Robotics clubs and school workshops want something that draws people to a stand and then teaches them how an arm is put together. They need a desktop robot torso without a head, with two motor-driven arms that wave, gesture and take light things from a visitor's hand. The hands must meet in front of the chest. Hanging arms must never strike the bench.

Members assemble it with hand tools and run it from a laptop over USB, indoors, in sessions of some minutes. It should notice a person in front of it. One action must cut the motors' power while the laptop stays connected, and nothing may move again until the laptop orders it. A failed motor must come out without breaking a bonded joint.

It stands on the clubs' display board, which has four M3 screws on an 82 mm square and neighbours on all sides.

The maker is a small kit firm with printers, a router, a laser cutter, a small mill and a lathe. It buys sheet-metal work, mouldings, castings, circuit boards and catalogue parts outside.

| Target | Value |
|---|---|
| Volume | 25 a year |
| Powered motions | four an arm, grip included |
| Load | 50 g a hand, arm stretched out |
| Reach, shoulder axis to fingertips | at least 240 mm |
| Object held | up to 30 mm across |
| Height, arms hanging | at most 350 mm |
| Footprint on the board | at most 110 x 110 mm |
| Mass | at most 1.5 kg |
| Motor supply | 6 V, at most 77 W |
| Person noticed | 0.2 to 1 m ahead |
| Parts and bought-in work | at most 200 euros a set |

The designer's answer:

**Where the four motions go**

Each arm has four motions, and one is the grip. A roll at the wrist lets the hand meet an object at any angle, so two are left for placing the hand. If shoulder and elbow both swing fore and aft, the arm reaches far, but the hands stay at the sides and never meet. I set the elbow axis square to the shoulder axis. With the upper arm forward, the elbow then swings the hand inward.

A level shoulder axis would sweep that forearm at shoulder height. I tilt the shoulder walls 25 degrees from upright, so the axis points 25 degrees above level and a forearm folded inward slopes down in front of the chest. With the upper arm level, the elbow stands about 82 mm from the middle. Less than 30 degrees of bend brings the fingertips together.

The elbow sits 58 mm from the shoulder axis and the grip axis 159.5 mm beyond it. The hooked fingers add up to 55 mm, so the reach is 272 mm.

**What a stretched arm asks of its motors**

I estimate the upper arm at 110 g, the forearm at 80 g and the hand at 40 g, all to be weighed. Stretched level, with the load at 252 mm, the moment is (110 x 42 + 80 x 123 + 40 x 221 + 50 x 252) g mm x 9.81 = 0.35 N m. The tilted axis sees 0.32 N m of it. The elbow's worst case, forearm level, is 0.21 N m.

A 9 g micro servo stalls at 0.18 N m and can do neither. A standard 55 g servo stalls at 1.08 N m, and I count half of that, 0.54 N m, as usable. It goes into shoulders and elbows. Steppers with gearboxes would also do, but they need drivers and homing switches, while a servo brings motor, gears, sensor and control in one cheap unit.

The wrist needs about 0.02 N m with hand and load 20 mm off its axis. Holding 50 g by friction of 0.3 on two faces takes 0.8 N, or 0.045 N m at 55 mm. Micro servos, at 0.09 N m usable, do both.

Stalled together, the eight draw 4 x 2.5 + 4 x 0.7 = 12.8 A, which is 77 W at 6 V. That sets a 15 A fuse and a 16 A switch.

**Sheet, and only one thickness**

At 25 sets a year a mould cannot pay: 3,000 euros over four years is 30 euros a set for one shape. Folded aluminium needs a flange or bracket at each corner. The same plates in 3 mm aluminium weigh 2.3 times as much; the plates are over half of the 1.1 kg, so that would add more than 0.7 kg and break the mass limit.

I take 3 mm acrylic throughout, laser-cut: 62 plates in 32 shapes, with no tooling. Tabs and slots locate them and solvent cement holds the boxes. Sheet varies, so it is gauged to 2.85 to 3.0 mm. Tabs get 0.2 mm of play and 0.5 mm lead-ins. Where a joint must open, a T-slot holds a nut in the plate's edge, or standoffs carry the plate.

**Standing on the board**

With both arms forward and loaded, the centre of mass lies 2 x 35.9 kg mm / 1.2 kg = 60 mm ahead of the middle. A free-standing base would have to be 120 mm across before any margin, and 110 mm is allowed. So the base is 100 mm across, three layers thick, and uses the board's four screws. It must be screwed down for work.

The column is a box of 50 x 28 mm with a middle web, 166 mm tall. The fingers set its height: with the forearm hanging plumb they clear the bench by 8 mm, and by about 5 mm at the worst wrist angle. A column 10 mm shorter would let them hit.

**Shoulder and elbow joints**

A separate shoulder bearing needs a turned hub and a shaft in each arm. The cost aim decides against it, and the arm hangs on the servo's own two ball bearings. A cross horn is bolted to the arm's inner plate at 9.5 mm radius, so a stall puts 1.08 / 0.019 = 57 N on each bolt, or 6 MPa on the acrylic. The horn's central screw clamps the plate to the hub and takes the tilt.

The elbow gets support on both sides. With the arm forward its axis stands 25 degrees from upright, and 0.21 x cos 25 = 0.19 N m from forearm and load tries to tip it. One link on the horn would put all of that into the servo. A second link 60 mm away turns it into 3.2 N along each link, a pull in front and a push behind. This rear link runs on a 4.5 mm brass sleeve in a 4.7 mm hole. The sleeve is 5 mm long and the link 3 mm thick, so the nuts clamp the sleeve and leave the link free.

**A hand from flat plates**

Two palm plates 26 mm apart carry the thumb, and the rear one holds the grip servo. Four hooked fingers sit on two long screws with 10 mm spacers. The rear one is driven and the front one turns on a 3 mm pin. Open 55 degrees, the mouth is 40 mm wide. Closed, the hook passes round the end of the thumb.

**Wires and boards**

Leads are tied to each upper arm's rear wall, loop behind the shoulder, pass a rubber grommet and are tied again inside. The loop has 90 mm where the full swing needs 65 mm. Of the arms' leads, only the left elbow's bypasses the grommet; it has a plugged extension, which enters through the chest's floor. A fold between the forearm plates pays out 45 mm for the elbow. Micro servo leads are spliced to length, so no plug lies inside an arm.

A bought controller and a servo shield stand behind the chest front, facing the back cover. The servo plugs end 28 mm short of that cover, which leaves room to bend the leads. The shield is notched round the shoulder servos with 0.8 mm clearance, so it lifts out between them. An ultrasonic ranger looks out through a slotted guard. Inlet, fuse, switch and USB socket sit in a fixed panel under the removable cover.

**Building and opening it**

The column is cemented first, then the base layers are threaded onto its tabs one at a time. Cap and floor follow, then the front with its boards, the top, the flanks, the shoulders with their servos and the back panel. Each arm is built aside. A driver through a 6.2 mm hole in its outer plate fixes it with one screw. The leads go in last, with the back open.

For service the back comes off with three screws. With arm and shield out, a shoulder servo leaves by the back. The upper arm's rear wall is only screwed on, which frees the elbow servo.

**Against the brief**

- Volume: suits 25 a year, with no tooling.
- Four motions an arm: met.
- Hands meet in front: met.
- Load of 50 g: torque met by calculation, 0.32 N m against 0.54 at the shoulder and 0.21 at the elbow.
- Reach: met, 272 mm.
- Object: met, 40 mm mouth.
- Height: met, 307 mm over the arms' rounded tops.
- Hands clear of the bench: met, about 5 mm at worst.
- Footprint: met, 100 mm, on the given screws. The arms sweep beyond it; the neighbours' distance must be asked of the clubs.
- Mass: met by estimate, 0.66 kg of plates, 0.26 of servos and about 0.2 of the rest, so 1.1 kg; to be weighed.
- Supply: 76.8 W with everything stalled, too close to 77 W to call met on nominal currents. Measure them; if higher, the supply needs a current limit.
- Sessions of minutes: not shown; the motors' heat while holding must be measured.
- Hand tools: not shown; members must try the build, with its soldering and drilled horns.
- Person noticed: to be tested through the guard.
- Stop: the switch cuts the servo rail and USB keeps the controller alive. The firmware's wait for a restart order is to be tested. The arms' sag is open.
- Motor exchange: met for shoulder, elbow and grip. To be tested for the wrist, whose servo must leave past cemented cheeks.
- Cost: not costed. One sheet thickness, no tools, bought servos and boards, and no separate shoulder bearings serve it. Quotes must be summed before release.

Some weak spots stay open. With the elbow bent outward, about 0.3 N m of tilt rests on the shoulder servo's bearings alone; if a load test wears them, the arm needs an outer bearing. There are no brakes, so a stop lets the arms sag. Unless the clubs, still to be asked, allow that, brakes must be added. The micro servos have plastic gears; if they strip in trials, metal ones must replace them. Each palm plate hangs on one screw tightened to only 0.06 N m, to spare the acrylic; a long run must show that it stays tight. Nothing mechanical keeps the arms off the chest or each other; the firmware must, by limits still to be worked out.

design.py (build123d, millimetres) builds the pieces and their assembly, and ends with product, the parts list, where each made piece names the folder of its shop programs. Its other words: bodies: what moves as one, the first standing still; joins: how the copies of a body hold; joints: a tree, each at 0 in the pose drawn; cables: drawn only; order: each copy with the way it comes from, and how far; show: about six seconds of the product at work; stands: false if it is held, hung or bolted down; mounted: what a wall, door or bench holds; yearly: how many are made in a year; spec: the ratings, loads, sizes and flows of such a product; drives: what moves each axis; tools: tool points with their payload. Part 1 of 3:

FILE: design.py
"""A desktop torso with two four-axis servo arms, built from laser-cut acrylic."""
import collections
import functools
import math

from build123d import *


# ---------------------------------------------------------------- sheet and fasteners
T = 3                                   # every plate
T_LIMITS = (2.85, 3)                    # both colours of sheet are gauged on receipt: slots and the switch's wedges take these
PLAY = 0.2                              # of a tab in its slot
LEAD_IN = 0.5                           # chamfer on a tab's corners
M3_HOLE, M2_HOLE = 3.2, 2.2
SPARE_HOLE = 3                          # open holes for further fittings
NUT = {3: (5.5, 2.4), 2: (4, 1.6)}      # ISO 4032: across flats, height
NUT_AF, NUT_H = NUT[3]
NUT_PLAY = {3: 0.2, 2: 0.1}             # across the flats, in a T-slot's pocket
LOCK_NUT_H, THIN_NUT_H = 4, 1.5         # ISO 10511, ISO 4035
PAN_HEAD = {3: (5.6, 2.4), 2: (4, 1.6)}  # ISO 7045: diameter, height
BUTTON_HEAD = (5.7, 1.65, 2)            # ISO 7380 M3: diameter, height, key
HEX_HEAD = 2                            # ISO 4017 M3
STANDOFF_AF, STUD, STANDOFF_THREAD = 5, 6, 8
T_SLOT = 8                              # takes an M3 x 10 that has passed one plate
TAB = 12
TIE_HOLE, TIE_PITCH = 3, 6.4            # a pair of square holes takes a cable tie
TIE_STRAP, TIE_HEAD = (1, 2.5), (5, 4.7, 3.6)
GROMMET_HOLE, GROMMET_BORE, GROMMET_D, GROMMET_LIP, GROMMET_FLANGE = 12, 8.5, 16, 13.5, 2    # its bore passes a servo's plug

# ---------------------------------------------------------------- standard servo; z = 0 under its ears, the output on z
SERVO_L, SERVO_W, SERVO_NOSE = 40.4, 20, 10.1
SERVO_EARS, EAR_T = 54.5, 2.5
SERVO_HOLES, SERVO_HOLE = (49.5, 10), 4.4
SERVO_DOWN, SERVO_SHOULDER, SERVO_UP, SERVO_COLLAR, SERVO_TOP = 26.6, 7.5, 10, 12, 16.5
SERVO_SPLINE, SERVO_TEETH = 5.9, 25
SERVO_MID = SERVO_L / 2 - SERVO_NOSE    # from the output to the middle of the case
SERVO_WINDOW = (41, 20.5)
SERVO_RIB, RIB_NOTCH = 3, 2.2
LEAD_HEIGHT = 4                         # the lead leaves so far above a servo's foot
CROSS_HORN_TOP, CROSS_HORN_BOLT = 17.5, 9.5
ROUND_HORN_TOP, ROUND_HORN_BOLT, ROUND_HORN_D, ROUND_HORN_SEAT = 20.5, 7, 21, 17.7
HORN_T = 2.5

# ---------------------------------------------------------------- micro servo
MICRO_L, MICRO_W, MICRO_NOSE = 22.8, 12.2, 6.1
MICRO_EARS, MICRO_HOLES = 32.3, 27.8
MICRO_DOWN, MICRO_UP, MICRO_COLLAR, MICRO_TOP = 15.9, 7, 11.5, 15
MICRO_SPLINE, MICRO_TEETH = 4.8, 21
MICRO_MID = MICRO_L / 2 - MICRO_NOSE
MICRO_WINDOW = (23.1, 12.6)
MICRO_HORN_TOP, MICRO_HORN_T, MICRO_HORN_BOLT, MICRO_HORN_REACH = 17, 1.6, 8, 12
MICRO_SCREW_WAY = 4.5                   # clears the head of the horn's screw

# ---------------------------------------------------------------- base and column
BASE, BASE_LAYERS, BASE_HOLES, BASE_HOLE = 100, 3, 82, 3.5     # four M3 screws of the bench go through it
BASE_NOTCH_X, BASE_NOTCH_R = 26, 7
BASE_TOP = BASE_LAYERS * T
CHEST_Z = 178                           # the chest's underside
COLUMN_W, COLUMN_D = 50, 28
COLUMN_H = CHEST_Z - T - BASE_TOP
COLUMN_TAB, COLUMN_PITCH, COLUMN_TABS, COLUMN_FIRST = 15, 30, 5, 30
COLUMN_TAB_Z = [COLUMN_FIRST + k * COLUMN_PITCH for k in range(COLUMN_TABS)]
COLUMN_RIB_X = [k * (COLUMN_W - T) / 2 for k in (-1, 0, 1)]
COLUMN_FOOT_X = 12
COLUMN_FOOT = BASE_LAYERS * T_LIMITS[0] - PLAY  # the column's tabs end inside a base of the thinnest sheet
COLUMN_TIE_Z = 134.5
CAP = (112, 54)
FLOOR_WAY, FLOOR_WAY_AT = (10, 18), (48, -12)   # openings for the slack of the leads
FLOOR_TIE_AT = (34, FLOOR_WAY_AT[1])    # holds the leads that hang below the chest

# ---------------------------------------------------------------- chest
CHEST_H, CHEST_D, CHEST_TOP, CHEST_BOTTOM, CHEST_WAIST = 126, 72, 72, 130, 27
SLOPE = 25                              # of the shoulders, from upright
CHEST_IN = CHEST_D - 2 * T
SLOPE_L = (CHEST_H - CHEST_WAIST) / math.cos(math.radians(SLOPE))
CHEST_W = CHEST_TOP + 2 * SLOPE_L * math.sin(math.radians(SLOPE))
FLANK = math.degrees(math.atan2((CHEST_W - CHEST_BOTTOM) / 2, CHEST_WAIST))
FLANK_L = CHEST_WAIST / math.cos(math.radians(FLANK))
TOP_TABS, FLOOR_TABS = (-14, 14), (-50, -14, 14, 50)
SLOPE_TAB, SLOPE_TABS = 26, (27, SLOPE_L - 27)
FLANK_TAB, FLANK_TAB_AT = 16, 19
SHOULDER_DOWN = 46                      # the shoulder axis, down the slope from the top corner
GROMMET_DOWN, SLOPE_TIE_DOWN, GROMMET_Y = 38, 54, 23    # the arm's leads enter behind its ear, and are tied inside
GEAR_Z, GEAR_ROOT, GEAR_TIP, GEAR_TOOTH, GEAR_JAW = 79, 11, 14.3, 4.5, 8.5
GEAR_BAR = (-4.8, -2.8)                 # the bar across the opening, from its centre
FEELER_FROM, FEELER_R, FEELER_BALL = 16, 23, 3.4
FEELER_W = 2.2
BACKING_TOP, BACKING_WINDOW = 104, (42, 37, 59)         # the backing also carries the boards; its window's width, bottom and top
FEELER_RELIEF = (12, 7)                 # keeps the backing clear of a feeler
RANGER_Z, RANGER_PITCH, RANGER_CAN, RANGER_CAN_H = 21, 26, 16, 11.8
RANGER_BOARD = (45, 20, 1.2)
COVER, COVER_SCREWS, COVER_SLOT, COVER_SLOT_PITCH = (62, 22), 54, (16.5, 2.4), 4.7
RANGER_GAP, RANGER_HOLE = 1, 17         # the cans touch neither the cover nor their holes
RANGER_PAD = (5, 15, 2)                 # the board floats on foam tape behind each end
RANGER_SPACER, RANGER_RAIL, RANGER_PINS_OFF = 10, 7, 4.7    # the header's pins lie so far behind the board's face
LUG, LUG_TAB, LUG_DOWN, LUG_NUT = (18, 12), 10, 72, 4   # the screwed back ties top and shoulders together
LUG_Y = CHEST_IN / 2 - LUG[0] / 2
LUG_IN = T + LUG[1] / 2                 # from a plate's outside to its lug's screw
VENT, VENT_PITCH, VENT_Z = (18, 3), 7, 98

# ---------------------------------------------------------------- the fixed panel under the back
PANEL_H, PANEL_Z = 46, 23
USB_X, INLET_X, FUSE_X, SWITCH_X = -52, -11, 19, 48
INLET_BODY, INLET_FLANGE, INLET_SCREWS, INLET_DEPTH = (18.6, 11.4), 2.5, 25, 15     # XT60E-M
INLET_MINUS, INLET_PLUS = -3.6, 3.6     # XT60: minus lies at the bevelled end of the mouth, plus at the square end
FUSE_THREAD, FUSE_DEPTH, FUSE_NUT = (12, 10), 20, (14, 2)       # panel holder for a 5 x 20 fuse
FUSE_TABS = [(-6, 18), (0, 28)]         # side and end tab: x, and the depth of the tip
USB_SHELL, USB_WAY = (8.5, 7.8, 8.5), (13, 12)                  # USB type B; the way passes a plug's 11.5 x 10.5 body
USB_SCREWS, USB_FLANGE, USB_SOCKET = 30, (38, 12, 6), (16, 14, 24)
USB_GRIP, USB_TAIL, USB_CABLE = 12, 16, 4.5                     # the angled plug on the controller

# ---------------------------------------------------------------- stop switch, as sold
ROCKER_SWITCH_L = 31  # rim length, in front of the panel
ROCKER_SWITCH_W = 25  # rim width
ROCKER_SWITCH_RIM = 2.2  # rim thickness
ROCKER_SWITCH_CUT_L = 28.5  # cut-out length
ROCKER_SWITCH_CUT_W = 22  # cut-out width
ROCKER_SWITCH_PANEL_MIN = 0.8  # thinnest panel
ROCKER_SWITCH_PANEL_MAX = 3  # thickest panel
ROCKER_SWITCH_DEPTH = 17  # body depth behind the panel's front, without the tabs
ROCKER_SWITCH_TILT = 8  # tilt of the rocker to either side
ROCKER_SWITCH_TAB_W = 6.3  # width of the push-on tabs
ROCKER_SWITCH_TAB_L = 9  # length of the tabs
ROCKER_SWITCH_TABS = [[0, 0], [10, 0]]  # tabs' places, x and y

# ---------------------------------------------------------------- boards; UNO R3 sizes from the corner by its power jack
PITCH, PCB = 2.54, 1.6
UNO = (68.6, 53.3)
UNO_HOLES, UNO_FREE_HOLE = [(13.97, 2.54), (66.04, 7.62), (66.04, 35.56)], (15.24, 50.8)   # the fourth has no room for a standoff
UNO_ROWS = [(18.8, 50.8, 10), (45.72, 50.8, 8), (27.94, 2.54, 8), (50.8, 2.54, 6)]  # first pin, and pins
UNO_USB_X, UNO_USB_Y, UNO_USB = 1.7, 38.1, (16, 12, 11)
UNO_SOCKET_H = 8.5
UNO_AT, BOARD_FOOT, SHIELD_POST = (-40, 98), 6, 12      # the boards lie on their side behind the chest's front, and face the back
SHIELD_FROM, SHIELD_TO, SHIELD_R = (9, -2), (71, 55), 2
SHIELD_WAY, SHIELD_NOTCH_R = 0.8, 1     # it is notched round the shoulder servos' feet, and lifts out between them
SERVOS = ["left grip", "left wrist", "left shoulder", "left elbow", "spare", "right wrist", "right shoulder", "right grip", "right elbow"]   # on D2 to D10
CHANNELS = [(59 - 5 * k, 37.5) for k in range(len(SERVOS))]   # middle pin of each servo header
RANGER_HEADER = (50, 9)
XH_PITCH, XH_HOLE, XH_HEADER, XH_PLUG, XH_FLOOR, XH_RIBS = 2.5, 0.95, (12.4, 5.75, 7), (10.6, 4, 7.8), 2, 7.5   # JST XH, four ways
TERMINAL, TERMINAL_PITCH, TERMINAL_BODY, TERMINAL_WIRE_Z = (33, 12), 5.08, (10, 10.2, 13.8), 4
TERMINAL_MINUS, TERMINAL_PLUS = [(TERMINAL[0] + k * TERMINAL_PITCH / 2, TERMINAL[1]) for k in (-1, 1)]
PIN, PIN_HOLE, PIN_OUT, PIN_TAIL, TERMINAL_HOLE = 0.64, 1, 6, 3, 1.3
PLUG_L, CONTACT = 14, 0.6               # a contact springs open over its pin
PLUG_BEVEL, PLUG_PLAY = 0.8, 0.1        # a JR servo plug's key, and its play a side in a shroud
SOCKET_BACK, SOCKET_SHROUD, HEADER_SHROUD, SHROUD_WALL = 8, 10, 6.5, 0.8
WIRE, POWER_WIRE = 1.3, 2.4

# ---------------------------------------------------------------- upper arm; z = 0 on the shoulder axis
ARM_W, BRACE, BRACE_STUD = 38, 25, 8
ARM_D = 2 * T + EAR_T + 2 * NUT_H + BRACE       # a brace and two nuts span from the elbow servo's ear to the rear wall
ARM_EAR_Z, ARM_END = 7, -79.5
WALL_TOP, WALL_END, WALL_EAR, WALL_DIP = 1.5, -75.5, 6.5, 3
ARM_TAB = (-54, -22)
ELBOW_DOWN = 58
HORN_SCREW_WAY = 6.2                    # passes the head of the horn's screw
ARM_TIE_Z = -8                          # the leads are tied to the rear wall before they loop to the chest
SLEEVE, SLEEVE_HOLE = (4.5, 5), 4.7     # the rear link runs on a plain sleeve between the pivot's nuts
SHOULDER_GAP = CROSS_HORN_TOP - EAR_T - T

# ---------------------------------------------------------------- forearm; z = 0 on the elbow axis
LINK_W, LINK_L, LINK_SPREAD = 36, 47, 12
LINK_SLOT = (12, 47.5, 4.5)             # from, to, width
LINK_POSTS = [(-LINK_SPREAD, -LINK_L), (LINK_SPREAD, -LINK_L), (0, -LINK_L - LINK_SPREAD)]
FRONT_POST, REAR_POST = 15, 12
FORE_D = 30
FORE_Y = -(ARM_D / 2 + ROUND_HORN_TOP - EAR_T - T) + FRONT_POST + FORE_D / 2
FORE_CROWN, FORE_TOP, FORE_BELLY, FORE_END = -37.5, (17, -41), (21, -82), (18, -123)
WEB_SCREW, WEB_LEAN, WEB_SPAN, WEB_NUT = (16, -82), 14, (-6.5, 40), 3
WEB_SLOT, WEB_SLOT_AT, WEB_NOTCH, WEB_NOTCH_AT = (19, 3), (16.5, 4.3), (6, 3.5), 35
FORE_SPARE_Z, CHEEK_SCREW_Z, SIGHT_HOLE_Z, SIGHT_HOLE = -97, -109, -116, 4.5
CHEEK = (2 * FORE_END[0], 25)
CHEEK_Y, CHEEK_SLOT, CHEEK_NUT = FORE_D / 2 - 1.5 * T, 6, 3     # a T-slot for an M2 screw through the wrist plate
WRIST_EARS_Z = FORE_END[1] + T + EAR_T
HAND_Z = WRIST_EARS_Z - MICRO_HORN_TOP - T / 2

# ---------------------------------------------------------------- hand; z = 0 in the middle of the root plate
PALM_W, PALM_TOP, PALM_END, PALM_R = 25, 4, -40.5, 3.5
THUMB_POSTS = (14, 12)
PALM_GAP = sum(THUMB_POSTS)
THUMB_W, THUMB_ROOT, THUMB_TIP_Z, THUMB_HOLE_Z = 7, -26, -62, -38.5
THUMB_X = -(PALM_W + THUMB_W) / 2
PALM_SPARE_X, PALM_SPARE_Z = 8, -35.5
ROOT_W, ROOT_NUT = 24, 4
ROOT_TAB, ROOT_TAB_X = 2.2, 4           # a slot on each side of the palm's screw, whose head clamps the webs between them on the root's edge
GRIP_Z = -23.5
FINGER_POST, FINGER_W, FINGER_HEAD = 10, 7, 12.5    # one long screw goes through each row of spacers
KNUCKLE, FINGER_MID, FINGER_TIP = (9, -23.5), (5.7, -45), (-15.5, -49)   # from the grip axis
FINGER_OUT = [(12.5, -43), (2.5, -52.5)]
FINGER_IN = [(1.5, -45.5), (5.5, -40)]
GRIP_HORN_ANGLE = 25
PIVOT_PIN, PIVOT_HEAD, PIVOT_SEAT, PIVOT_HOLE = (3, 7), (5, 1), 3.1, 3.3    # the idle finger's pin, set square by its head
REAR_FINGER_Y = PALM_GAP / 2 - EAR_T + MICRO_HORN_TOP + T / 2

# ---------------------------------------------------------------- pose and travel: shoulder, elbow, wrist, grip
POSE = {"right": (40, 35.5, 7, 21), "left": (37, 30, 2, 42)}
TRAVEL = [(-45, 135), (-90, 90), (-90, 90), (-22, 55)]     # each horn goes on with its servo centred and its joint at mid travel

UP, DOWN = (Align.CENTER, Align.CENTER, Align.MIN), (Align.CENTER, Align.CENTER, Align.MAX)


def sin(degrees):
    return math.sin(math.radians(degrees))


def cos(degrees):
    return math.cos(math.radians(degrees))


def both(x, y):
    return [(-x, y), (x, y)]


def pin_row(pins, pitch=PITCH):
    return [(k - (pins - 1) / 2) * pitch for k in range(pins)]


# ================================================================ shared sketches
def t_slot(depth, nut_at, d=3):
    """A screw's slot that runs along +x from an edge at x = 0, crossed by its nut's pocket."""
    flats, height = NUT[d]
    with BuildSketch() as slot:
        with Locations(((depth - T) / 2, 0)):
            Rectangle(depth + T, d + PLAY)
        with Locations((nut_at + (height + PLAY) / 2, 0)):
            Rectangle(height + PLAY, flats + NUT_PLAY[d])
    return slot.sketch


def tab(slot, length):
    """A tab for a slot that is so wide along x, with a lead-in at both ends along y."""
    with BuildSketch() as tongue:
        Rectangle(slot - PLAY, length)
        chamfer(tongue.vertices(), LEAD_IN)
    return tongue.sketch


def tie_holes():
    with BuildSketch() as holes:
        with Locations(*both(TIE_PITCH / 2, 0)):
            Rectangle(TIE_HOLE, TIE_HOLE)
    return holes.sketch


def plug_outline(play=0):
    """A servo plug's section, with the two bevels that key it."""
    with BuildSketch() as outline:
        Rectangle(3 * PITCH + 0.2 + 2 * play, PITCH + 2 * play)
        chamfer(outline.vertices().group_by(Axis.Y)[0], PLUG_BEVEL)
    return outline.sketch


def servo_seat():
    """Window of a standard servo whose output is at the origin and whose case lies toward -x, with notches for its ribs."""
    with BuildSketch() as seat:
        with Locations((-SERVO_MID, 0)):
            Rectangle(*SERVO_WINDOW)
            with Locations((-1, 0)):
                SlotOverall(SERVO_WINDOW[0] + 2 * SERVO_RIB + 4, RIB_NOTCH)
            with GridLocations(*SERVO_HOLES, 2, 2):
                Circle(M3_HOLE / 2)
    return seat.sketch


def spline(diameter, teeth):
    with BuildSketch() as star:
        Polygon(*[(r * cos(180 * k / teeth), r * sin(180 * k / teeth)) for k in range(2 * teeth) for r in [diameter / 2 - 0.3 * (k % 2)]], align=None)
    return star.sketch


def chest_outline():
    """The hexagon of front and back, notched for the tabs of the six plates between them."""
    with BuildSketch() as outline:
        half = [(CHEST_BOTTOM / 2, 0), (CHEST_W / 2, CHEST_WAIST), (CHEST_TOP / 2, CHEST_H)]
        Polygon(*half, *[(-x, z) for x, z in reversed(half)], align=None)
        with Locations(*[(x, 0) for x in FLOOR_TABS], *[(x, CHEST_H) for x in TOP_TABS]):
            Rectangle(TAB, 2 * T, mode=Mode.SUBTRACT)
        for side in (-1, 1):
            with Locations(*[(side * (CHEST_TOP / 2 + s * sin(SLOPE)), CHEST_H - s * cos(SLOPE)) for s in SLOPE_TABS]):
                Rectangle(2 * T, SLOPE_TAB, rotation=side * SLOPE, mode=Mode.SUBTRACT)
            with Locations((side * (CHEST_BOTTOM / 2 + FLANK_TAB_AT * sin(FLANK)), FLANK_TAB_AT * cos(FLANK))):
                Rectangle(2 * T, FLANK_TAB, rotation=-side * FLANK, mode=Mode.SUBTRACT)
    return outline.sketch


def chest_side(start, end, tabs, slot):
    """A plate between the chest's front and back, along x, with a tab into each at every place in tabs."""
    with BuildSketch() as side:
        with Locations(((start + end) / 2, 0)):
            Rectangle(end - start, CHEST_IN)
        with Locations(*[(x, 0) for x in tabs]):
            add(tab(slot, CHEST_D))
    return side.sketch


def floor_openings():
    """What passes through both the column's cap and the chest's floor."""
    with BuildSketch() as openings:
        with Locations(*[(x, 0) for x in COLUMN_RIB_X]):
            Rectangle(T + PLAY, COLUMN_TAB)
        with Locations(*both(*FLOOR_WAY_AT)):
            RectangleRounded(*FLOOR_WAY, 3)
    return openings.sketch


def arm_plate_outline():
    with BuildSketch() as outline:
        with Locations((0, (ARM_EAR_Z + ARM_END) / 2)):
            Rectangle(ARM_D, ARM_EAR_Z - ARM_END)
        with Locations((0, ARM_EAR_Z)):
            Circle(ARM_D / 2)
        for low, high in ((WALL_END, ARM_TAB[0]), (ARM_TAB[1], WALL_TOP)):
            with Locations(*both(ARM_D / 2, (low + high) / 2)):
                Rectangle(2 * T, high - low + PLAY, mode=Mode.SUBTRACT)
        chamfer([v for v in outline.vertices() if abs(v.X) > ARM_D / 2 - T / 2 and ARM_TAB[0] < v.Y < ARM_TAB[1]], LEAD_IN)
    return outline.sketch


def arm_wall_outline():
    with BuildSketch() as outline:
        with Locations((0, (WALL_TOP + WALL_END) / 2)):
            Rectangle(ARM_W, WALL_TOP - WALL_END)
        with Locations(*both(ARM_W / 2, sum(ARM_TAB) / 2)):
            Rectangle(2 * T, ARM_TAB[1] - ARM_TAB[0], mode=Mode.SUBTRACT)
        with Locations((0, WALL_TOP)):
            Rectangle(ARM_W - 2 * WALL_EAR, 2 * WALL_DIP, mode=Mode.SUBTRACT)
        with Locations(*both(SERVO_HOLES[1] / 2, WALL_END)):  # open slots for the lower flange screws and the lower brace
            SlotCenterToCenter(2 * (ELBOW_SCREW_Z[0] - WALL_END), M3_HOLE, rotation=90, mode=Mode.SUBTRACT)
    return outline.sketch


def link_outline():
    with BuildSketch() as outline:
        with Locations((0, -LINK_L / 2)):
            SlotCenterToCenter(LINK_L, LINK_W, rotation=90)
        with Locations((0, -(LINK_SLOT[0] + LINK_SLOT[1]) / 2)):
            SlotOverall(LINK_SLOT[1] - LINK_SLOT[0], LINK_SLOT[2], rotation=90, mode=Mode.SUBTRACT)
        with Locations(*both(ROUND_HORN_BOLT, 0), *LINK_POSTS):
            Circle(M3_HOLE / 2, mode=Mode.SUBTRACT)
    return outline.sketch


def forearm_outline():
    with BuildSketch() as outline:
        with BuildLine():
            top, belly, end = (both(*p) for p in (FORE_TOP, FORE_BELLY, FORE_END))
            ThreePointArc(top[0], (0, FORE_CROWN), top[1])
            for k in (0, 1):
                ThreePointArc(top[k], belly[k], end[k])
            Line(*end)
        make_face()
        with Locations(*LINK_POSTS, *both(*WEB_SCREW), (0, CHEEK_SCREW_Z)):
            Circle(M3_HOLE / 2, mode=Mode.SUBTRACT)
        with Locations((0, FORE_SPARE_Z)):
            Circle(SPARE_HOLE / 2, mode=Mode.SUBTRACT)
    return outline.sketch


def palm_outline():
    with BuildSketch() as outline:
        edge = PALM_W / 2
        with BuildLine():
            Polyline((-edge, THUMB_TIP_Z), (-edge, PALM_END), (edge, PALM_END), (edge, PALM_TOP), (-edge, PALM_TOP), (-edge, THUMB_ROOT),
                     (-edge - THUMB_W, THUMB_ROOT - THUMB_W), (-edge - THUMB_W, THUMB_TIP_Z))
            ThreePointArc((-edge - THUMB_W, THUMB_TIP_Z), (THUMB_X, THUMB_TIP_Z - THUMB_W / 2), (-edge, THUMB_TIP_Z))
        make_face()
        fillet([v for v in outline.vertices() if v.Y > 0 or v.X > 0], PALM_R)
        with Locations(*both(ROOT_TAB_X, 0)):
            Rectangle(ROOT_TAB, T + PLAY, mode=Mode.SUBTRACT)
        with Locations((0, 0), (THUMB_X, THUMB_TIP_Z)):
            Circle(M3_HOLE / 2, mode=Mode.SUBTRACT)
        with Locations((THUMB_X, THUMB_HOLE_Z), *both(PALM_SPARE_X, 0)):
            Circle(SPARE_HOLE / 2 - 0.1, mode=Mode.SUBTRACT)
    return outline.sketch


def finger_outline(long):
    """The hooked finger; a long one runs back into a round head on the grip axis."""
    with BuildSketch() as outline:
        r = FINGER_W / 2
        inner, outer = (KNUCKLE[0] - r, KNUCKLE[1]), (KNUCKLE[0] + r, KNUCKLE[1])
        under, over = (FINGER_TIP[0], FINGER_TIP[1] - r), (FINGER_TIP[0], FINGER_TIP[1] + r)
        with BuildLine():
            Polyline(outer, *FINGER_OUT, under)
            ThreePointArc(under, (FINGER_TIP[0] - r, FINGER_TIP[1]), over)
            Polyline(over, *FINGER_IN, inner)
            if long:
                turn = math.degrees(math.atan2(inner[1], inner[0]) - math.acos(FINGER_HEAD / math.hypot(*inner)))
                tangent = (FINGER_HEAD * cos(turn), FINGER_HEAD * sin(turn))
                Line(inner, tangent)
                ThreePointArc(tangent, (0, FINGER_HEAD), (FINGER_HEAD, 0))
                Line((FINGER_HEAD, 0), outer)
            else:
                ThreePointArc(inner, (KNUCKLE[0], KNUCKLE[1] + r), outer)
        make_face()
        with Locations(KNUCKLE, FINGER_TIP):
            Circle(M3_HOLE / 2, mode=Mode.SUBTRACT)
        with Locations(FINGER_MID):
            Circle(SPARE_HOLE / 2, mode=Mode.SUBTRACT)
    return outline.sketch


BOARD_FEET = [(UNO_AT[0] + x, UNO_AT[1] - y) for x, y in UNO_HOLES]
BACK_SCREWS = [(0, CHEST_H - LUG_IN),
               *both(CHEST_TOP / 2 + LUG_DOWN * sin(SLOPE) - LUG_IN * cos(SLOPE), CHEST_H - LUG_DOWN * cos(SLOPE) - LUG_IN * sin(SLOPE))]
ELBOW_SCREW_Z = [-ELBOW_DOWN + SERVO_MID + k * SERVO_HOLES[0] / 2 for k in (-1, 1)]
GRIP_EAR_Z = GRIP_Z + MICRO_MID - MICRO_HOLES / 2
GRIP_HORN_BOLTS = [(k * MICRO_HORN_BOLT * sin(GRIP_HORN_ANGLE), -k * MICRO_HORN_BOLT * cos(GRIP_HORN_ANGLE)) for k in (-1, 1)]


# ================================================================ base and column
def make_base_layer():
    half = BASE / 2
    reach = half + BASE_NOTCH_R
    centre = Vector(BASE_NOTCH_X, math.sqrt(reach ** 2 - BASE_NOTCH_X ** 2))
    touch = centre * (half / reach)
    lobe = centre.X + math.sqrt(BASE_NOTCH_R ** 2 - (centre.Y - half) ** 2)
    with BuildPart() as layer:
        with BuildSketch() as outline:
            with BuildLine():
                for turn in range(0, 360, 90):
                    at = lambda x, y: Vector(x, y).rotate(Axis.Z, turn)
                    ThreePointArc(at(-touch.X, touch.Y), at(0, half), at(touch.X, touch.Y))
                    for k in (-1, 1):
                        ThreePointArc(at(k * touch.X, touch.Y), at(k * centre.X, centre.Y - BASE_NOTCH_R), at(k * lobe, half))
                        Line(at(k * lobe, half), at(k * half, half))
            make_face()
            fillet([v for v in outline.vertices() if min(abs(v.X), abs(v.Y)) > half - 1], 1.5)
            with GridLocations(BASE_HOLES, BASE_HOLES, 2, 2):
                Circle(BASE_HOLE / 2, mode=Mode.SUBTRACT)
            with Locations(*[(x, 0) for x in COLUMN_RIB_X]):
                Rectangle(T + PLAY, COLUMN_TAB, mode=Mode.SUBTRACT)
            with GridLocations(2 * COLUMN_FOOT_X, COLUMN_D - T, 2, 2):
                Rectangle(TAB, T + PLAY, mode=Mode.SUBTRACT)
        extrude(amount=T)
    return layer.part


def make_column_face():
    with BuildPart() as face:
        with BuildSketch():
            Rectangle(COLUMN_W, COLUMN_H, align=(Align.CENTER, Align.MIN))
            with Locations(*both(COLUMN_FOOT_X, 0)):
                add(tab(TAB, 2 * COLUMN_FOOT))
            with Locations(*[(0, z) for z in COLUMN_TAB_Z]):
                Rectangle(T + PLAY, COLUMN_TAB, mode=Mode.SUBTRACT)
                with Locations(*both(COLUMN_W / 2, 0)):
                    Rectangle(2 * T, COLUMN_TAB, mode=Mode.SUBTRACT)
            with Locations((0, COLUMN_TIE_Z)):
                add(tie_holes(), mode=Mode.SUBTRACT)
        extrude(amount=T)
    return face.part


def make_column_rib():
    with BuildPart() as rib:
        with BuildSketch():
            Rectangle(COLUMN_D - 2 * T, COLUMN_H, align=(Align.CENTER, Align.MIN))
            with Locations(*[(0, z) for z in COLUMN_TAB_Z]):
                add(tab(COLUMN_TAB, COLUMN_D), rotation=90)
            add(tab(COLUMN_TAB, 2 * COLUMN_FOOT))
            with Locations((0, COLUMN_H)):  # through the cap and the chest's floor
                add(tab(COLUMN_TAB, 4 * T))
        extrude(amount=T)
    return rib.part


def make_column_cap():
    with BuildPart() as cap:
        with BuildSketch():
            RectangleRounded(*CAP, 1.5)
            add(floor_openings(), mode=Mode.SUBTRACT)
            with Locations(FLOOR_TIE_AT):  # room for the tie under the floor
                RectangleRounded(2 * TIE_HOLE, 2 * TIE_PITCH, 1.5, mode=Mode.SUBTRACT)
        extrude(amount=T)
    return cap.part


# ================================================================ chest
def make_chest_front():
    with BuildSketch() as gear:
        Circle(GEAR_ROOT)
        with PolarLocations(GEAR_TIP - GEAR_TOOTH / 2, 8):
            RectangleRounded(GEAR_TOOTH + 0.2, GEAR_TOOTH, 0.8)
        with Locations((0, GEAR_BAR[1])):
            Rectangle(2 * GEAR_TIP, -2 * GEAR_BAR[1] - 1, align=(Align.CENTER, Align.MIN))
            Rectangle(2 * GEAR_TIP, GEAR_BAR[1] - GEAR_BAR[0], align=(Align.CENTER, Align.MAX), mode=Mode.SUBTRACT)
        with BuildLine():
            jaw = both(math.sqrt(GEAR_JAW ** 2 - GEAR_BAR[1] ** 2), GEAR_BAR[1])
            ThreePointArc(jaw[0], (0, -GEAR_JAW), jaw[1])
            Line(*jaw)
        make_face(mode=Mode.SUBTRACT)
        with PolarLocations(FEELER_R, 2, 45, 180):
            Circle(FEELER_BALL / 2)
            Rectangle(FEELER_R - FEELER_FROM, FEELER_W, align=(Align.MAX, Align.CENTER))
    with BuildPart() as front:
        with BuildSketch():
            add(chest_outline())
            with Locations((0, GEAR_Z)):
                add(gear.sketch, mode=Mode.SUBTRACT)
            with Locations(*both(RANGER_PITCH / 2, RANGER_Z)):
                Circle(RANGER_HOLE / 2, mode=Mode.SUBTRACT)
            with Locations(*both(COVER_SCREWS / 2, RANGER_Z)):
                Circle(M3_HOLE / 2, mode=Mode.SUBTRACT)
        extrude(amount=T)
    return front.part


def make_chest_back():  # a plain cover, which carries nothing
    with BuildPart() as back:
        with BuildSketch():
            add(chest_outline())
            Rectangle(2 * CHEST_W, 2 * (PANEL_H + PLAY), mode=Mode.SUBTRACT)
            with Locations(*BACK_SCREWS):
                Circle(M3_HOLE / 2, mode=Mode.SUBTRACT)
            with Locations((0, VENT_Z)), GridLocations(VENT_PITCH, 0, 7, 1):
                SlotOverall(*VENT, rotation=90, mode=Mode.SUBTRACT)
        extrude(amount=T)
    return back.part


def make_back_panel():
    with BuildPart() as panel:
        with BuildSketch():
            add(chest_outline())
            Rectangle(2 * CHEST_W, 2 * PANEL_H, mode=Mode.INTERSECT)
            with Locations((SWITCH_X, PANEL_Z)):
                Rectangle(ROCKER_SWITCH_CUT_L + PLAY, ROCKER_SWITCH_CUT_W, mode=Mode.SUBTRACT)
            with Locations((FUSE_X, PANEL_Z)):
                Circle((FUSE_THREAD[0] + PLAY) / 2, mode=Mode.SUBTRACT)
            for x, opening, screws in ((INLET_X, [size + PLAY for size in INLET_BODY], INLET_SCREWS), (USB_X, USB_WAY, USB_SCREWS)):
                with Locations((x, PANEL_Z)):
                    Rectangle(*opening, mode=Mode.SUBTRACT)
                    with Locations(*both(screws / 2, 0)):
                        Circle(M3_HOLE / 2, mode=Mode.SUBTRACT)
        extrude(amount=T)
    return panel.part


def make_chest_floor():
    with BuildPart() as floor:
        with BuildSketch():
            add(chest_side(-CHEST_BOTTOM / 2, CHEST_BOTTOM / 2, FLOOR_TABS, TAB))
            add(floor_openings(), mode=Mode.SUBTRACT)
            with Locations(FLOOR_TIE_AT):
                add(tie_holes(), rotation=90, mode=Mode.SUBTRACT)
        extrude(amount=T)
    return floor.part


def make_chest_top():
    with BuildPart() as top:
        with BuildSketch():
            add(chest_side(-CHEST_TOP / 2, CHEST_TOP / 2, TOP_TABS, TAB))
            with Locations((0, LUG_Y)):
                Rectangle(T + PLAY, LUG_TAB, mode=Mode.SUBTRACT)
        extrude(amount=T)
    return top.part


def make_shoulder_plate():
    """x runs down the slope from the chest's top corner."""
    with BuildPart() as plate:
        with BuildSketch():
            add(chest_side(T, SLOPE_L, SLOPE_TABS, SLOPE_TAB))
            with Locations(Location((SHOULDER_DOWN, 0), 180)):
                add(servo_seat(), mode=Mode.SUBTRACT)
            with Locations((GROMMET_DOWN, GROMMET_Y)):
                Circle(GROMMET_HOLE / 2, mode=Mode.SUBTRACT)
            with Locations((SLOPE_TIE_DOWN, GROMMET_Y)):
                add(tie_holes(), rotation=90, mode=Mode.SUBTRACT)
            with Locations((LUG_DOWN, LUG_Y)):
                Rectangle(T + PLAY, LUG_TAB, mode=Mode.SUBTRACT)
        extrude(amount=T)
    return plate.part


def make_flank_plate():
    """x runs up from the chest's bottom corner."""
    with BuildPart() as plate:
        with BuildSketch():
            add(chest_side(T, FLANK_L - T, [FLANK_TAB_AT], FLANK_TAB))
        extrude(amount=T)
    return plate.part


def make_back_lug():
    with BuildPart() as lug:
        with BuildSketch():
            Rectangle(*LUG, align=(Align.MIN, Align.CENTER))
            with Locations((LUG[0] / 2, -LUG[1] / 2)):
                add(tab(LUG_TAB, 2 * T))
            add(t_slot(10, LUG_NUT), mode=Mode.SUBTRACT)
        extrude(amount=T)
    return lug.part


def make_window_backing():  # the ranger's two screws locate it
    bottom = RANGER_Z - COVER[1] / 2 - 1
    width, low, high = BACKING_WINDOW
    with BuildPart() as backing:
        with BuildSketch():
            with Locations((0, (bottom + BACKING_TOP) / 2)):
                RectangleRounded(COVER[0] + 2, BACKING_TOP - bottom, 3.5)
            with Locations((0, (low + high) / 2)):
                RectangleRounded(width, high - low, 3.5, mode=Mode.SUBTRACT)
            with Locations((0, GEAR_Z)), PolarLocations(FEELER_FROM - 0.5 + FEELER_RELIEF[0] / 2, 2, 45, 180):
                SlotOverall(*FEELER_RELIEF, mode=Mode.SUBTRACT)
            with Locations(*both(RANGER_PITCH / 2, RANGER_Z)):
                Circle(RANGER_HOLE / 2, mode=Mode.SUBTRACT)
            with Locations(*both(COVER_SCREWS / 2, RANGER_Z)):
                Circle(M3_HOLE / 2, mode=Mode.SUBTRACT)
            with Locations(*BOARD_FEET):
                RegularPolygon((STANDOFF_AF + PLAY) / 2, 6, major_radius=False, rotation=90, mode=Mode.SUBTRACT)
        extrude(amount=T)
    return backing.part


def make_ranger_cover():
    with BuildPart() as cover:
        with BuildSketch():
            RectangleRounded(*COVER, 3.5)
            with Locations(*both(RANGER_PITCH / 2, 0)), GridLocations(COVER_SLOT_PITCH, 0, 3, 1):
                SlotOverall(*COVER_SLOT, rotation=90, mode=Mode.SUBTRACT)
            with Locations(*both(COVER_SCREWS / 2, 0)):
                Circle(M3_HOLE / 2, mode=Mode.SUBTRACT)
        extrude(amount=T)
    return cover.part


def make_ranger_frame():  # carries the ranger on two pads; it is open at the top, for the header on the board's back
    window, sill = RANGER_BOARD[0] - 2 * RANGER_PAD[0], -RANGER_PAD[1] / 2
    with BuildPart() as frame:
        with BuildSketch() as outline:
            with Locations((0, sill - RANGER_RAIL)):
                RectangleRounded(COVER[0] + 2, RANGER_RAIL - sill + COVER[1] / 2, 3.5, align=(Align.CENTER, Align.MIN))
            with Locations((0, sill)):
                Rectangle(window, COVER[1], align=(Align.CENTER, Align.MIN), mode=Mode.SUBTRACT)
            fillet([v for v in outline.vertices() if abs(v.X) < window / 2 + 1], 1.5)
            with Locations(*both(COVER_SCREWS / 2, 0)):
                Circle(M3_HOLE / 2, mode=Mode.SUBTRACT)
        extrude(amount=T)
    return frame.part


# ================================================================ upper arm
def make_arm_outer_plate():
    with BuildPart() as plate:
        with BuildSketch():
            add(arm_plate_outline())
            Circle(HORN_SCREW_WAY / 2, mode=Mode.SUBTRACT)
        extrude(amount=T)
    return plate.part


def make_arm_inner_plate():
    with BuildPart() as plate:
        with BuildSketch():
            add(arm_plate_outline())
            with Locations((0, 0), *both(CROSS_HORN_BOLT, 0)):  # the horn's own screw clamps the plate on its hub, and takes the arm's tilt
                Circle(M3_HOLE / 2, mode=Mode.SUBTRACT)
        extrude(amount=T)
    return plate.part


def make_arm_front_wall():
    with BuildPart() as wall:
        with BuildSketch():
            add(arm_wall_outline())
            with Locations(Location((0, -ELBOW_DOWN), -90)):
                add(servo_seat(), mode=Mode.SUBTRACT)
        extrude(amount=T)
    return wall.part


def make_arm_rear_wall():
    with BuildPart() as wall:
        with BuildSketch():
            add(arm_wall_outline())
            with Locations((0, -ELBOW_DOWN), *both(SERVO_HOLES[1] / 2, ELBOW_SCREW_Z[1])):  # the pivot, and the upper brace of either arm
                Circle(M3_HOLE / 2, mode=Mode.SUBTRACT)
            with Locations((0, ARM_TIE_Z)):
                add(tie_holes(), mode=Mode.SUBTRACT)
        extrude(amount=T)
    return wall.part


# ================================================================ forearm
def make_elbow_link():
    with BuildPart() as link:
        with BuildSketch():
            add(link_outline())
            Circle(M3_HOLE / 2, mode=Mode.SUBTRACT)
        extrude(amount=T)
    return link.part


def make_rear_elbow_link():
    with BuildPart() as link:
        with BuildSketch():
            add(link_outline())
            Circle(SLEEVE_HOLE / 2, mode=Mode.SUBTRACT)
        extrude(amount=T)
    return link.part


def make_forearm_plate():
    with BuildPart() as plate:
        with BuildSketch():
            add(forearm_outline())
        extrude(amount=T)
    return plate.part


def make_forearm_sight_plate():
    """The right forearm's front plate, which has one more hole, for the corner of the nut in its cheek."""
    with BuildPart() as plate:
        with BuildSketch():
            add(forearm_outline())
            with Locations((0, SIGHT_HOLE_Z)):
                Circle(SIGHT_HOLE / 2, mode=Mode.SUBTRACT)
        extrude(amount=T)
    return plate.part


def make_forearm_web():
    """x runs toward the elbow from its two screws."""
    half = FORE_D / 2 - T
    with BuildPart() as web:
        with BuildSketch():
            with Locations((sum(WEB_SPAN) / 2, 0)):
                Rectangle(WEB_SPAN[1] - WEB_SPAN[0], 2 * half)
            for k in (-1, 1):
                with Locations(Location((0, k * half), -90 * k)):
                    add(t_slot(T_SLOT, WEB_NUT), mode=Mode.SUBTRACT)
                with Locations((WEB_NOTCH_AT, k * half)):
                    Rectangle(WEB_NOTCH[0], 2 * WEB_NOTCH[1], mode=Mode.SUBTRACT)
                with Locations((WEB_SLOT_AT[0], k * WEB_SLOT_AT[1])):
                    SlotOverall(*WEB_SLOT, mode=Mode.SUBTRACT)
        extrude(amount=T)
    return web.part


def make_wrist_cheek():
    with BuildPart() as cheek:
        with BuildSketch():
            Rectangle(*CHEEK, align=(Align.CENTER, Align.MIN))
            Rectangle(TAB, 2 * T, mode=Mode.SUBTRACT)
            with Locations(Location((0, T), 90)):
                add(t_slot(CHEEK_SLOT, CHEEK_NUT, 2), mode=Mode.SUBTRACT)
            with Locations((0, CHEEK_SCREW_Z - FORE_END[1])):
                Circle(M3_HOLE / 2, mode=Mode.SUBTRACT)
        extrude(amount=T)
    return cheek.part


def make_wrist_plate():
    with BuildPart() as plate:
        with BuildSketch():
            Rectangle(CHEEK[0], FORE_D - 4 * T)
            add(tab(TAB, FORE_D - 2 * T))
            with Locations(*[(0, k * (CHEEK_Y + T)) for k in (-1, 1)]):
                SlotCenterToCenter(2 * T, M2_HOLE, rotation=90, mode=Mode.SUBTRACT)
            Rectangle(*MICRO_WINDOW, mode=Mode.SUBTRACT)
            with Locations(*both(MICRO_HOLES / 2, 0)):
                Circle(M2_HOLE / 2, mode=Mode.SUBTRACT)
        extrude(amount=T)
    return plate.part


# ================================================================ hand
def make_hand_root():
    with BuildPart() as root:
        with BuildSketch():
            Rectangle(ROOT_W, PALM_GAP)
            with Locations(*both(ROOT_TAB_X, 0)):
                add(tab(ROOT_TAB, PALM_GAP + 2 * (T - PLAY)))
            for k in (-1, 1):
                with Locations(Location((0, k * PALM_GAP / 2), -90 * k)):
                    add(t_slot(T_SLOT, ROOT_NUT), mode=Mode.SUBTRACT)
            Circle(MICRO_SCREW_WAY / 2, mode=Mode.SUBTRACT)
            with Locations(*both(MICRO_HORN_BOLT, 0)):
                Circle(M2_HOLE / 2, mode=Mode.SUBTRACT)
        extrude(amount=T)
    return root.part


def make_front_palm():
    with BuildPart() as palm:
        with BuildSketch():
            add(palm_outline())
            with Locations((0, GRIP_Z)):  # the idle finger's pin runs here
                Circle(PIVOT_HOLE / 2, mode=Mode.SUBTRACT)
            with Locations((0, PALM_SPARE_Z)):
                Circle(SPARE_HOLE / 2, mode=Mode.SUBTRACT)
        extrude(amount=T)
    return palm.part


def make_rear_palm():
    with BuildPart() as palm:
        with BuildSketch():
            add(palm_outline())
            with Locations((0, GRIP_Z + MICRO_MID)):
                Rectangle(*MICRO_WINDOW, rotation=90, mode=Mode.SUBTRACT)
            with Locations((0, GRIP_EAR_Z)):
                Circle(M2_HOLE / 2, mode=Mode.SUBTRACT)
        extrude(amount=T)
    return palm.part


def make_driven_finger():
    with BuildPart() as finger:
        with BuildSketch():
            add(finger_outline(True))
            Circle(MICRO_SCREW_WAY / 2, mode=Mode.SUBTRACT)
            with Locations(*GRIP_HORN_BOLTS):
                Circle(M2_HOLE / 2, mode=Mode.SUBTRACT)
        extrude(amount=T)
    return finger.part


def make_idle_finger():
    with BuildPart() as finger:
        with BuildSketch():
            add(finger_outline(True))
            Circle(PIVOT_SEAT / 2, mode=Mode.SUBTRACT)
        extrude(amount=T)
    return finger.part


def make_short_finger():
    with BuildPart() as finger:
        with BuildSketch():
            add(finger_outline(False))
        extrude(amount=T)
    return finger.part


# ================================================================ servo shield
def shield_pins():
    rows = [(x + k * PITCH, y) for x, y, pins in UNO_ROWS for k in range(pins)]
    servos = [(x, y + d) for x, y in CHANNELS for d in pin_row(3)]
    return rows + servos


def make_servo_shield():
    inward, down = T + EAR_T + SERVO_DOWN + SHIELD_WAY, SHOULDER_DOWN - SERVO_NOSE - SHIELD_WAY
    notch = both(CHEST_TOP / 2 + down * sin(SLOPE) - inward * cos(SLOPE), CHEST_H - down * cos(SLOPE) - inward * sin(SLOPE))
    with BuildPart() as board:
        with BuildSketch():
            with Locations(SHIELD_FROM):
                RectangleRounded(SHIELD_TO[0] - SHIELD_FROM[0], SHIELD_TO[1] - SHIELD_FROM[1], SHIELD_R, align=Align.MIN)
            for (x, z), turn, corner in zip(notch, (SLOPE, -SLOPE), (Align.MAX, Align.MIN)):
                with Locations(Location((x - UNO_AT[0], UNO_AT[1] - z), turn)):
                    RectangleRounded(SERVO_DOWN, SERVO_L, SHIELD_NOTCH_R, align=(corner, Align.MIN), mode=Mode.SUBTRACT)
            with Locations(*UNO_HOLES):
                Circle(M3_HOLE / 2, mode=Mode.SUBTRACT)
            with Locations(*shield_pins()):
                Circle(PIN_HOLE / 2, mode=Mode.SUBTRACT)
            with Locations(RANGER_HEADER), GridLocations(XH_PITCH, 0, 4, 1):
                Circle(XH_HOLE / 2, mode=Mode.SUBTRACT)
            with Locations(TERMINAL_MINUS, TERMINAL_PLUS):
                Circle(TERMINAL_HOLE / 2, mode=Mode.SUBTRACT)
        extrude(amount=PCB)
    return board.part


# ================================================================ bought units
def make_servo_case():
    with BuildPart() as case:
        with BuildSketch(Plane.XY.offset(-SERVO_DOWN)), Locations((-SERVO_MID, 0)):
            RectangleRounded(SERVO_L, SERVO_W, 1)
        extrude(amount=SERVO_DOWN + SERVO_SHOULDER)
        for z in (-SERVO_DOWN + 6, -2.5):  # seams between floor, middle and lid
            with BuildSketch(Plane.XY.offset(z)), Locations((-SERVO_MID, 0)):
                Rectangle(SERVO_L + 1, SERVO_W + 1)
                RectangleRounded(SERVO_L - 0.5, SERVO_W - 0.5, 1, mode=Mode.SUBTRACT)
            extrude(amount=0.3, mode=Mode.SUBTRACT)
        with BuildSketch(), Locations((-SERVO_MID, 0)):
            RectangleRounded(SERVO_EARS, SERVO_W - 1, 1.5)
            with GridLocations(*SERVO_HOLES, 2, 2):
                Circle(SERVO_HOLE / 2, mode=Mode.SUBTRACT)
            with GridLocations(SERVO_EARS, SERVO_HOLES[1], 2, 2):
                Rectangle(4, 2.4, mode=Mode.SUBTRACT)
        extrude(amount=EAR_T)
        with BuildSketch(Plane.XZ), Locations((-SERVO_MID, EAR_T)):  # ribs on the ears
            Trapezoid(SERVO_L + 2 * SERVO_RIB, 2, 30, align=(Align.CENTER, Align.MIN))
        extrude(amount=0.75, both=True)
        with BuildSketch(Plane.XY.offset(SERVO_SHOULDER)):  # cover over the gears
            Circle(SERVO_W / 2 - 0.5)
            Rectangle(SERVO_L - SERVO_NOSE - 4, SERVO_W - 3, align=(Align.MAX, Align.CENTER))
        extrude(amount=SERVO_UP - SERVO_SHOULDER)
        with Locations((0, 0, SERVO_UP)):
            Cylinder(6.5, SERVO_COLLAR - SERVO_UP, align=UP)
        with Locations((0, 0, SERVO_COLLAR)):
            Cylinder(SERVO_SPLINE / 2 + 0.03, 8, align=DOWN, mode=Mode.SUBTRACT)
    return case.part


def servo_output(diameter, teeth, collar, top, thread, depth):
    with BuildPart() as output:
        with Locations((0, 0, collar + 0.5)):
            Cylinder(diameter / 2, 8.4, align=DOWN)
        with BuildSketch(Plane.XY.offset(collar + 0.5)):
            add(spline(diameter - 0.02, teeth))
        extrude(amount=top - collar - 0.5)
        with Locations((0, 0, top)):
            Cylinder(thread / 2, depth, align=DOWN, mode=Mode.SUBTRACT)
    return output.part


def make_servo_output():
    return servo_output(SERVO_SPLINE, SERVO_TEETH, SERVO_COLLAR, SERVO_TOP, 3, 6.5)


def make_micro_output():
    return servo_output(MICRO_SPLINE, MICRO_TEETH, MICRO_COLLAR, MICRO_TOP, 2, 5.5)

def make_micro_case():
    with BuildPart() as case:
        with BuildSketch(Plane.XY.offset(-MICRO_DOWN)), Locations((-MICRO_MID, 0)):
            RectangleRounded(MICRO_L, MICRO_W, 0.6)
        extrude(amount=MICRO_DOWN + MICRO_UP)
        for z in (-MICRO_DOWN + 5, -1.5):
            with BuildSketch(Plane.XY.offset(z)), Locations((-MICRO_MID, 0)):
                Rectangle(MICRO_L + 1, MICRO_W + 1)
                RectangleRounded(MICRO_L - 0.4, MICRO_W - 0.4, 0.6, mode=Mode.SUBTRACT)
            extrude(amount=0.25, mode=Mode.SUBTRACT)
        with BuildSketch(), Locations((-MICRO_MID, 0)):
            RectangleRounded(MICRO_EARS, MICRO_W, 0.6)
            with GridLocations(MICRO_HOLES, 0, 2, 1):
                Circle(M2_HOLE / 2, mode=Mode.SUBTRACT)
            with GridLocations(MICRO_EARS, 0, 2, 1):
                Rectangle(3, 1.1, mode=Mode.SUBTRACT)
        extrude(amount=EAR_T)
        with Locations((0, 0, MICRO_UP)):
            Cylinder(5.8, MICRO_COLLAR - MICRO_UP, align=UP)
            with Locations((-6.2, 0)):
                Cylinder(2.8, MICRO_COLLAR - MICRO_UP, align=UP)
        with Locations((0, 0, MICRO_COLLAR)):
            Cylinder(MICRO_SPLINE / 2 + 0.03, 8, align=DOWN, mode=Mode.SUBTRACT)
    return case.part


def make_cross_horn():
    with BuildPart() as horn:
        with BuildSketch(Plane.XY.offset(CROSS_HORN_TOP)):
            SlotOverall(2 * CROSS_HORN_BOLT + 7, 7)
            SlotOverall(38, 5.5, rotation=90)
            with Locations(*both(CROSS_HORN_BOLT, 0)):
                Circle(M3_HOLE / 2, mode=Mode.SUBTRACT)
            with GridLocations(0, 26, 1, 2), GridLocations(0, 3, 1, 3):
                Circle(0.65, mode=Mode.SUBTRACT)
        extrude(amount=-HORN_T)
        with Locations((0, 0, CROSS_HORN_TOP)):
            Cylinder(4.6, CROSS_HORN_TOP - SERVO_COLLAR - 0.6, align=DOWN)
        with BuildSketch(Plane.XY.offset(SERVO_TOP)):
            add(spline(SERVO_SPLINE, SERVO_TEETH))
        extrude(amount=-5, mode=Mode.SUBTRACT)
        Hole(M3_HOLE / 2)
    return horn.part


def make_round_horn():
    with BuildPart() as horn:
        with Locations((0, 0, ROUND_HORN_TOP)):
            Cylinder(ROUND_HORN_D / 2, HORN_T, align=DOWN)
            Cylinder(4.1, ROUND_HORN_TOP - SERVO_COLLAR - 1, align=DOWN)
            CounterBoreHole(M3_HOLE / 2, 3, ROUND_HORN_TOP - ROUND_HORN_SEAT)
            with Locations(*both(ROUND_HORN_BOLT, 0)):
                Hole(M3_HOLE / 2)
        with BuildSketch(Plane.XY.offset(SERVO_TOP)):
            add(spline(SERVO_SPLINE, SERVO_TEETH))
        extrude(amount=-5, mode=Mode.SUBTRACT)
    return horn.part


def make_micro_horn():
    with BuildPart() as horn:
        with BuildSketch(Plane.XY.offset(MICRO_HORN_TOP)):
            RectangleRounded(2 * MICRO_HORN_REACH, 5, 1)
            with Locations(*both(MICRO_HORN_BOLT, 0)):
                Circle(M2_HOLE / 2, mode=Mode.SUBTRACT)
        extrude(amount=-MICRO_HORN_T)
        with Locations((0, 0, MICRO_HORN_TOP)):
            Cylinder(3.5, MICRO_HORN_TOP - MICRO_COLLAR - 0.6, align=DOWN)
        with BuildSketch(Plane.XY.offset(MICRO_TOP)):
            add(spline(MICRO_SPLINE, MICRO_TEETH))
        extrude(amount=-4, mode=Mode.SUBTRACT)
        Hole(M2_HOLE / 2)
    return horn.part


def make_controller():
    with BuildPart() as board:
        with BuildSketch():
            RectangleRounded(*UNO, 1, align=Align.MIN)
            with Locations(*UNO_HOLES, UNO_FREE_HOLE):
                Circle(M3_HOLE / 2, mode=Mode.SUBTRACT)
        extrude(amount=PCB)
        with Locations((UNO_USB_X, UNO_USB_Y, PCB)):  # USB type B socket
            Box(*UNO_USB, align=UP)
            with Locations((-UNO_USB[0] / 2, 0, UNO_USB[2] / 2)):
                Box(2 * USB_SHELL[2], *USB_SHELL[:2], mode=Mode.SUBTRACT)
        with Locations((4.3, 7.7, PCB)):  # power jack
            Box(12.4, 9, 11, align=UP)
        with Locations((46.5, 16.4, PCB)):  # ATmega328P in its socket
            Box(35.5, 10, 7, align=UP)
        with Locations((18.5, 26, PCB)):  # crystal
            Box(11, 4.5, 3.5, align=UP)
        with Locations((18, 9.5, PCB), (25, 9.5, PCB)):  # capacitors
            Cylinder(3.1, 5.5, align=UP)
        for x, y, pins in UNO_ROWS:
            with Locations((x + (pins - 1) * PITCH / 2, y, PCB)):
                Box(pins * PITCH, PITCH, UNO_SOCKET_H, align=UP)
                with Locations(*[(d, 0, UNO_SOCKET_H) for d in pin_row(pins)]):
                    Box(CONTACT, CONTACT, PIN_OUT + 0.5, align=DOWN, mode=Mode.SUBTRACT)
    return board.part


def make_ranger():
    """The cans face +z from the board's front at z = 0; the angled header stands on its back, and its pins point to +y."""
    with BuildPart() as ranger:
        Box(*RANGER_BOARD, align=DOWN)
        with Locations(*both(RANGER_PITCH / 2, 0)):
            Cylinder(RANGER_CAN / 2, RANGER_CAN_H, align=UP)
            with Locations((0, 0, RANGER_CAN_H)):
                Cylinder(RANGER_CAN / 2 - 1.5, 1, align=DOWN, mode=Mode.SUBTRACT)
        with Locations((0, -6.5)):  # crystal
            Box(10, 4, 3.5, align=UP)
        with Locations((0, 0, -RANGER_BOARD[2])), GridLocations(14, 0, 3, 1):  # chips
            Box(4, 9, 1.6, align=DOWN)
        with Locations((0, (RANGER_BOARD[1] - PITCH) / 2, -RANGER_BOARD[2])):
            Box(4 * PITCH, PITCH, PITCH, align=DOWN)
        with Locations(*[(d, (RANGER_BOARD[1] - PITCH) / 2, -RANGER_PINS_OFF) for d in pin_row(4)]):
            Box(PIN, PIN, RANGER_PINS_OFF, align=UP)
            Box(PIN, PIN_OUT, PIN, align=(Align.CENTER, Align.MIN, Align.CENTER))
    return ranger.part


def make_ranger_pad():
    with BuildPart() as pad:
        Box(*RANGER_PAD, align=UP)
    return pad.part


def make_header(pins):
    with BuildPart() as header:
        Box(pins * PITCH, PITCH, PITCH, align=UP)
        with Locations(*[(d, 0, -PIN_TAIL) for d in pin_row(pins)]):
            Box(PIN, PIN, PIN_TAIL + PITCH + PIN_OUT, align=UP)
    return header.part


def make_plug():
    """A servo's crimp plug; it goes on toward -z, and the lead leaves at its top."""
    with BuildPart() as plug:
        extrude(plug_outline(), amount=PLUG_L)
        with Locations(*[(d, 0) for d in pin_row(3)]):
            Box(CONTACT, CONTACT, PIN_OUT + 1, align=UP, mode=Mode.SUBTRACT)
            with Locations((0, PITCH / 2, 8.5)):  # windows of the contacts' catches
                Box(1.5, 0.8, 3, align=UP, mode=Mode.SUBTRACT)
    return plug.part


def servo_shroud(floor, depth, tail):
    """Takes a servo plug from +z, one way round only; it stands on z = 0."""
    with BuildPart() as shroud:
        Box(3 * PITCH + 0.2 + 2 * (PLUG_PLAY + SHROUD_WALL), PITCH + 2 * (PLUG_PLAY + SHROUD_WALL), floor + depth, align=UP)
        with BuildSketch(Plane.XY.offset(floor)):
            add(plug_outline(PLUG_PLAY))
        extrude(amount=depth, mode=Mode.SUBTRACT)
        chamfer(shroud.faces().sort_by(Axis.Z)[-1].inner_wires()[0].edges(), 0.3)
        with Locations(*[(d, 0, -tail) for d in pin_row(3)]):
            Box(PIN, PIN, tail + floor + PIN_OUT, align=UP)
    return shroud.part


def make_servo_header():
    return servo_shroud(PITCH, HEADER_SHROUD, PIN_TAIL)


def make_extension_socket():
    return servo_shroud(SOCKET_BACK, SOCKET_SHROUD, 0)


def xh_outline(play):
    """The section of a JST XH plug, with the two ribs that key it."""
    with BuildSketch() as outline:
        Rectangle(XH_PLUG[0] + 2 * play, XH_PLUG[1] + 2 * play)
        with Locations(*both(XH_RIBS / 2, XH_PLUG[1] / 2)):
            Rectangle(0.8 + 2 * play, 1.6 + 4 * play)
    return outline.sketch


def make_ranger_header():
    with BuildPart() as header:
        Box(*XH_HEADER, align=UP)
        with BuildSketch(Plane.XY.offset(XH_FLOOR)):
            add(xh_outline(PLUG_PLAY))
        extrude(amount=XH_HEADER[2], mode=Mode.SUBTRACT)
        with Locations(*[(d, 0, -PIN_TAIL) for d in pin_row(4, XH_PITCH)]):
            Box(PIN, PIN, PIN_TAIL + XH_HEADER[2] - 1, align=UP)
    return header.part


def make_ranger_plug():
    with BuildPart() as plug:
        extrude(xh_outline(0), amount=XH_PLUG[2])
        chamfer(plug.faces().sort_by(Axis.Z)[0].edges(), 0.3)
        with Locations(*[(d, 0) for d in pin_row(4, XH_PITCH)]):
            Box(CONTACT, CONTACT, PIN_OUT, align=UP, mode=Mode.SUBTRACT)
    return plug.part


def make_terminal():
    """Wires enter from -x."""
    with BuildPart() as block:
        Box(*TERMINAL_BODY, align=UP)
        chamfer(block.edges().filter_by(Axis.Y).group_by(Axis.Z)[-1], 2)
        with GridLocations(0, TERMINAL_PITCH, 1, 2):
            Cylinder(0.5, 3.5, align=DOWN)
            with Locations((-TERMINAL_BODY[0] / 2, 0, TERMINAL_WIRE_Z)):
                Box(6, 3.2, 3.2, mode=Mode.SUBTRACT)
            with Locations((0, 0, TERMINAL_BODY[2])):
                Cylinder(1.9, 3, align=DOWN, mode=Mode.SUBTRACT)
    return block.part


def make_inlet():
    """XT60E-M; z = 0 on the panel's face."""
    with BuildPart() as inlet:
        with BuildSketch():
            SlotOverall(INLET_SCREWS + 9, 16)
            with Locations(*both(INLET_SCREWS / 2, 0)):
                Circle(M3_HOLE / 2, mode=Mode.SUBTRACT)
        extrude(amount=INLET_FLANGE)
        Box(*INLET_BODY, INLET_DEPTH - 4, align=DOWN)
        with BuildSketch(Plane.XY.offset(INLET_FLANGE)) as mouth:
            Rectangle(15.8, 8.3)
            chamfer(mouth.vertices().group_by(Axis.X)[0], 2.6)  # its key, at the minus end
        extrude(amount=-8, mode=Mode.SUBTRACT)
        with Locations((INLET_MINUS, 0, -INLET_DEPTH), (INLET_PLUS, 0, -INLET_DEPTH)):
            Cylinder(1.8, INLET_DEPTH + 1.5, align=UP)
    return inlet.part


def make_fuse_holder():
    """z = 0 on the panel's face; the cap unscrews with the fuse."""
    with BuildPart() as holder:
        Cylinder(7.5, 2, align=UP)
        Cylinder(5.5, 8, align=UP)
        with Locations((0, 0, 8)):  # slot for a screwdriver
            Box(8, 1.2, 1.5, align=DOWN, mode=Mode.SUBTRACT)
        Cylinder(FUSE_THREAD[0] / 2, FUSE_THREAD[1], align=DOWN)
        Cylinder(4.5, FUSE_DEPTH, align=DOWN)
        chamfer(holder.edges().group_by(Axis.Z)[0], 0.5)
        for x, depth in FUSE_TABS:
            with Locations((0.85 * x, 0, -FUSE_THREAD[1])):
                Box(0.5, 2.8, depth - FUSE_THREAD[1], align=DOWN)
    return holder.part


def make_fuse_nut():
    with BuildPart() as nut:
        with BuildSketch():
            RegularPolygon(FUSE_NUT[0] / 2, 6, major_radius=False)
            Circle(FUSE_THREAD[0] / 2, mode=Mode.SUBTRACT)
        extrude(amount=FUSE_NUT[1])
    return nut.part


def make_usb_socket():
    """The panel end of the USB lead; z = 0 on the panel's inside."""
    with BuildPart() as socket:
        with BuildSketch():
            SlotOverall(*USB_FLANGE[:2])
            with Locations(*both(USB_SCREWS / 2, 0)):
                Circle(1.5, mode=Mode.SUBTRACT)
        extrude(amount=-USB_FLANGE[2])
        with BuildSketch():
            RectangleRounded(*USB_SOCKET[:2], 2)
        extrude(amount=-USB_SOCKET[2])
        Box(*USB_SHELL, align=DOWN, mode=Mode.SUBTRACT)
    return socket.part
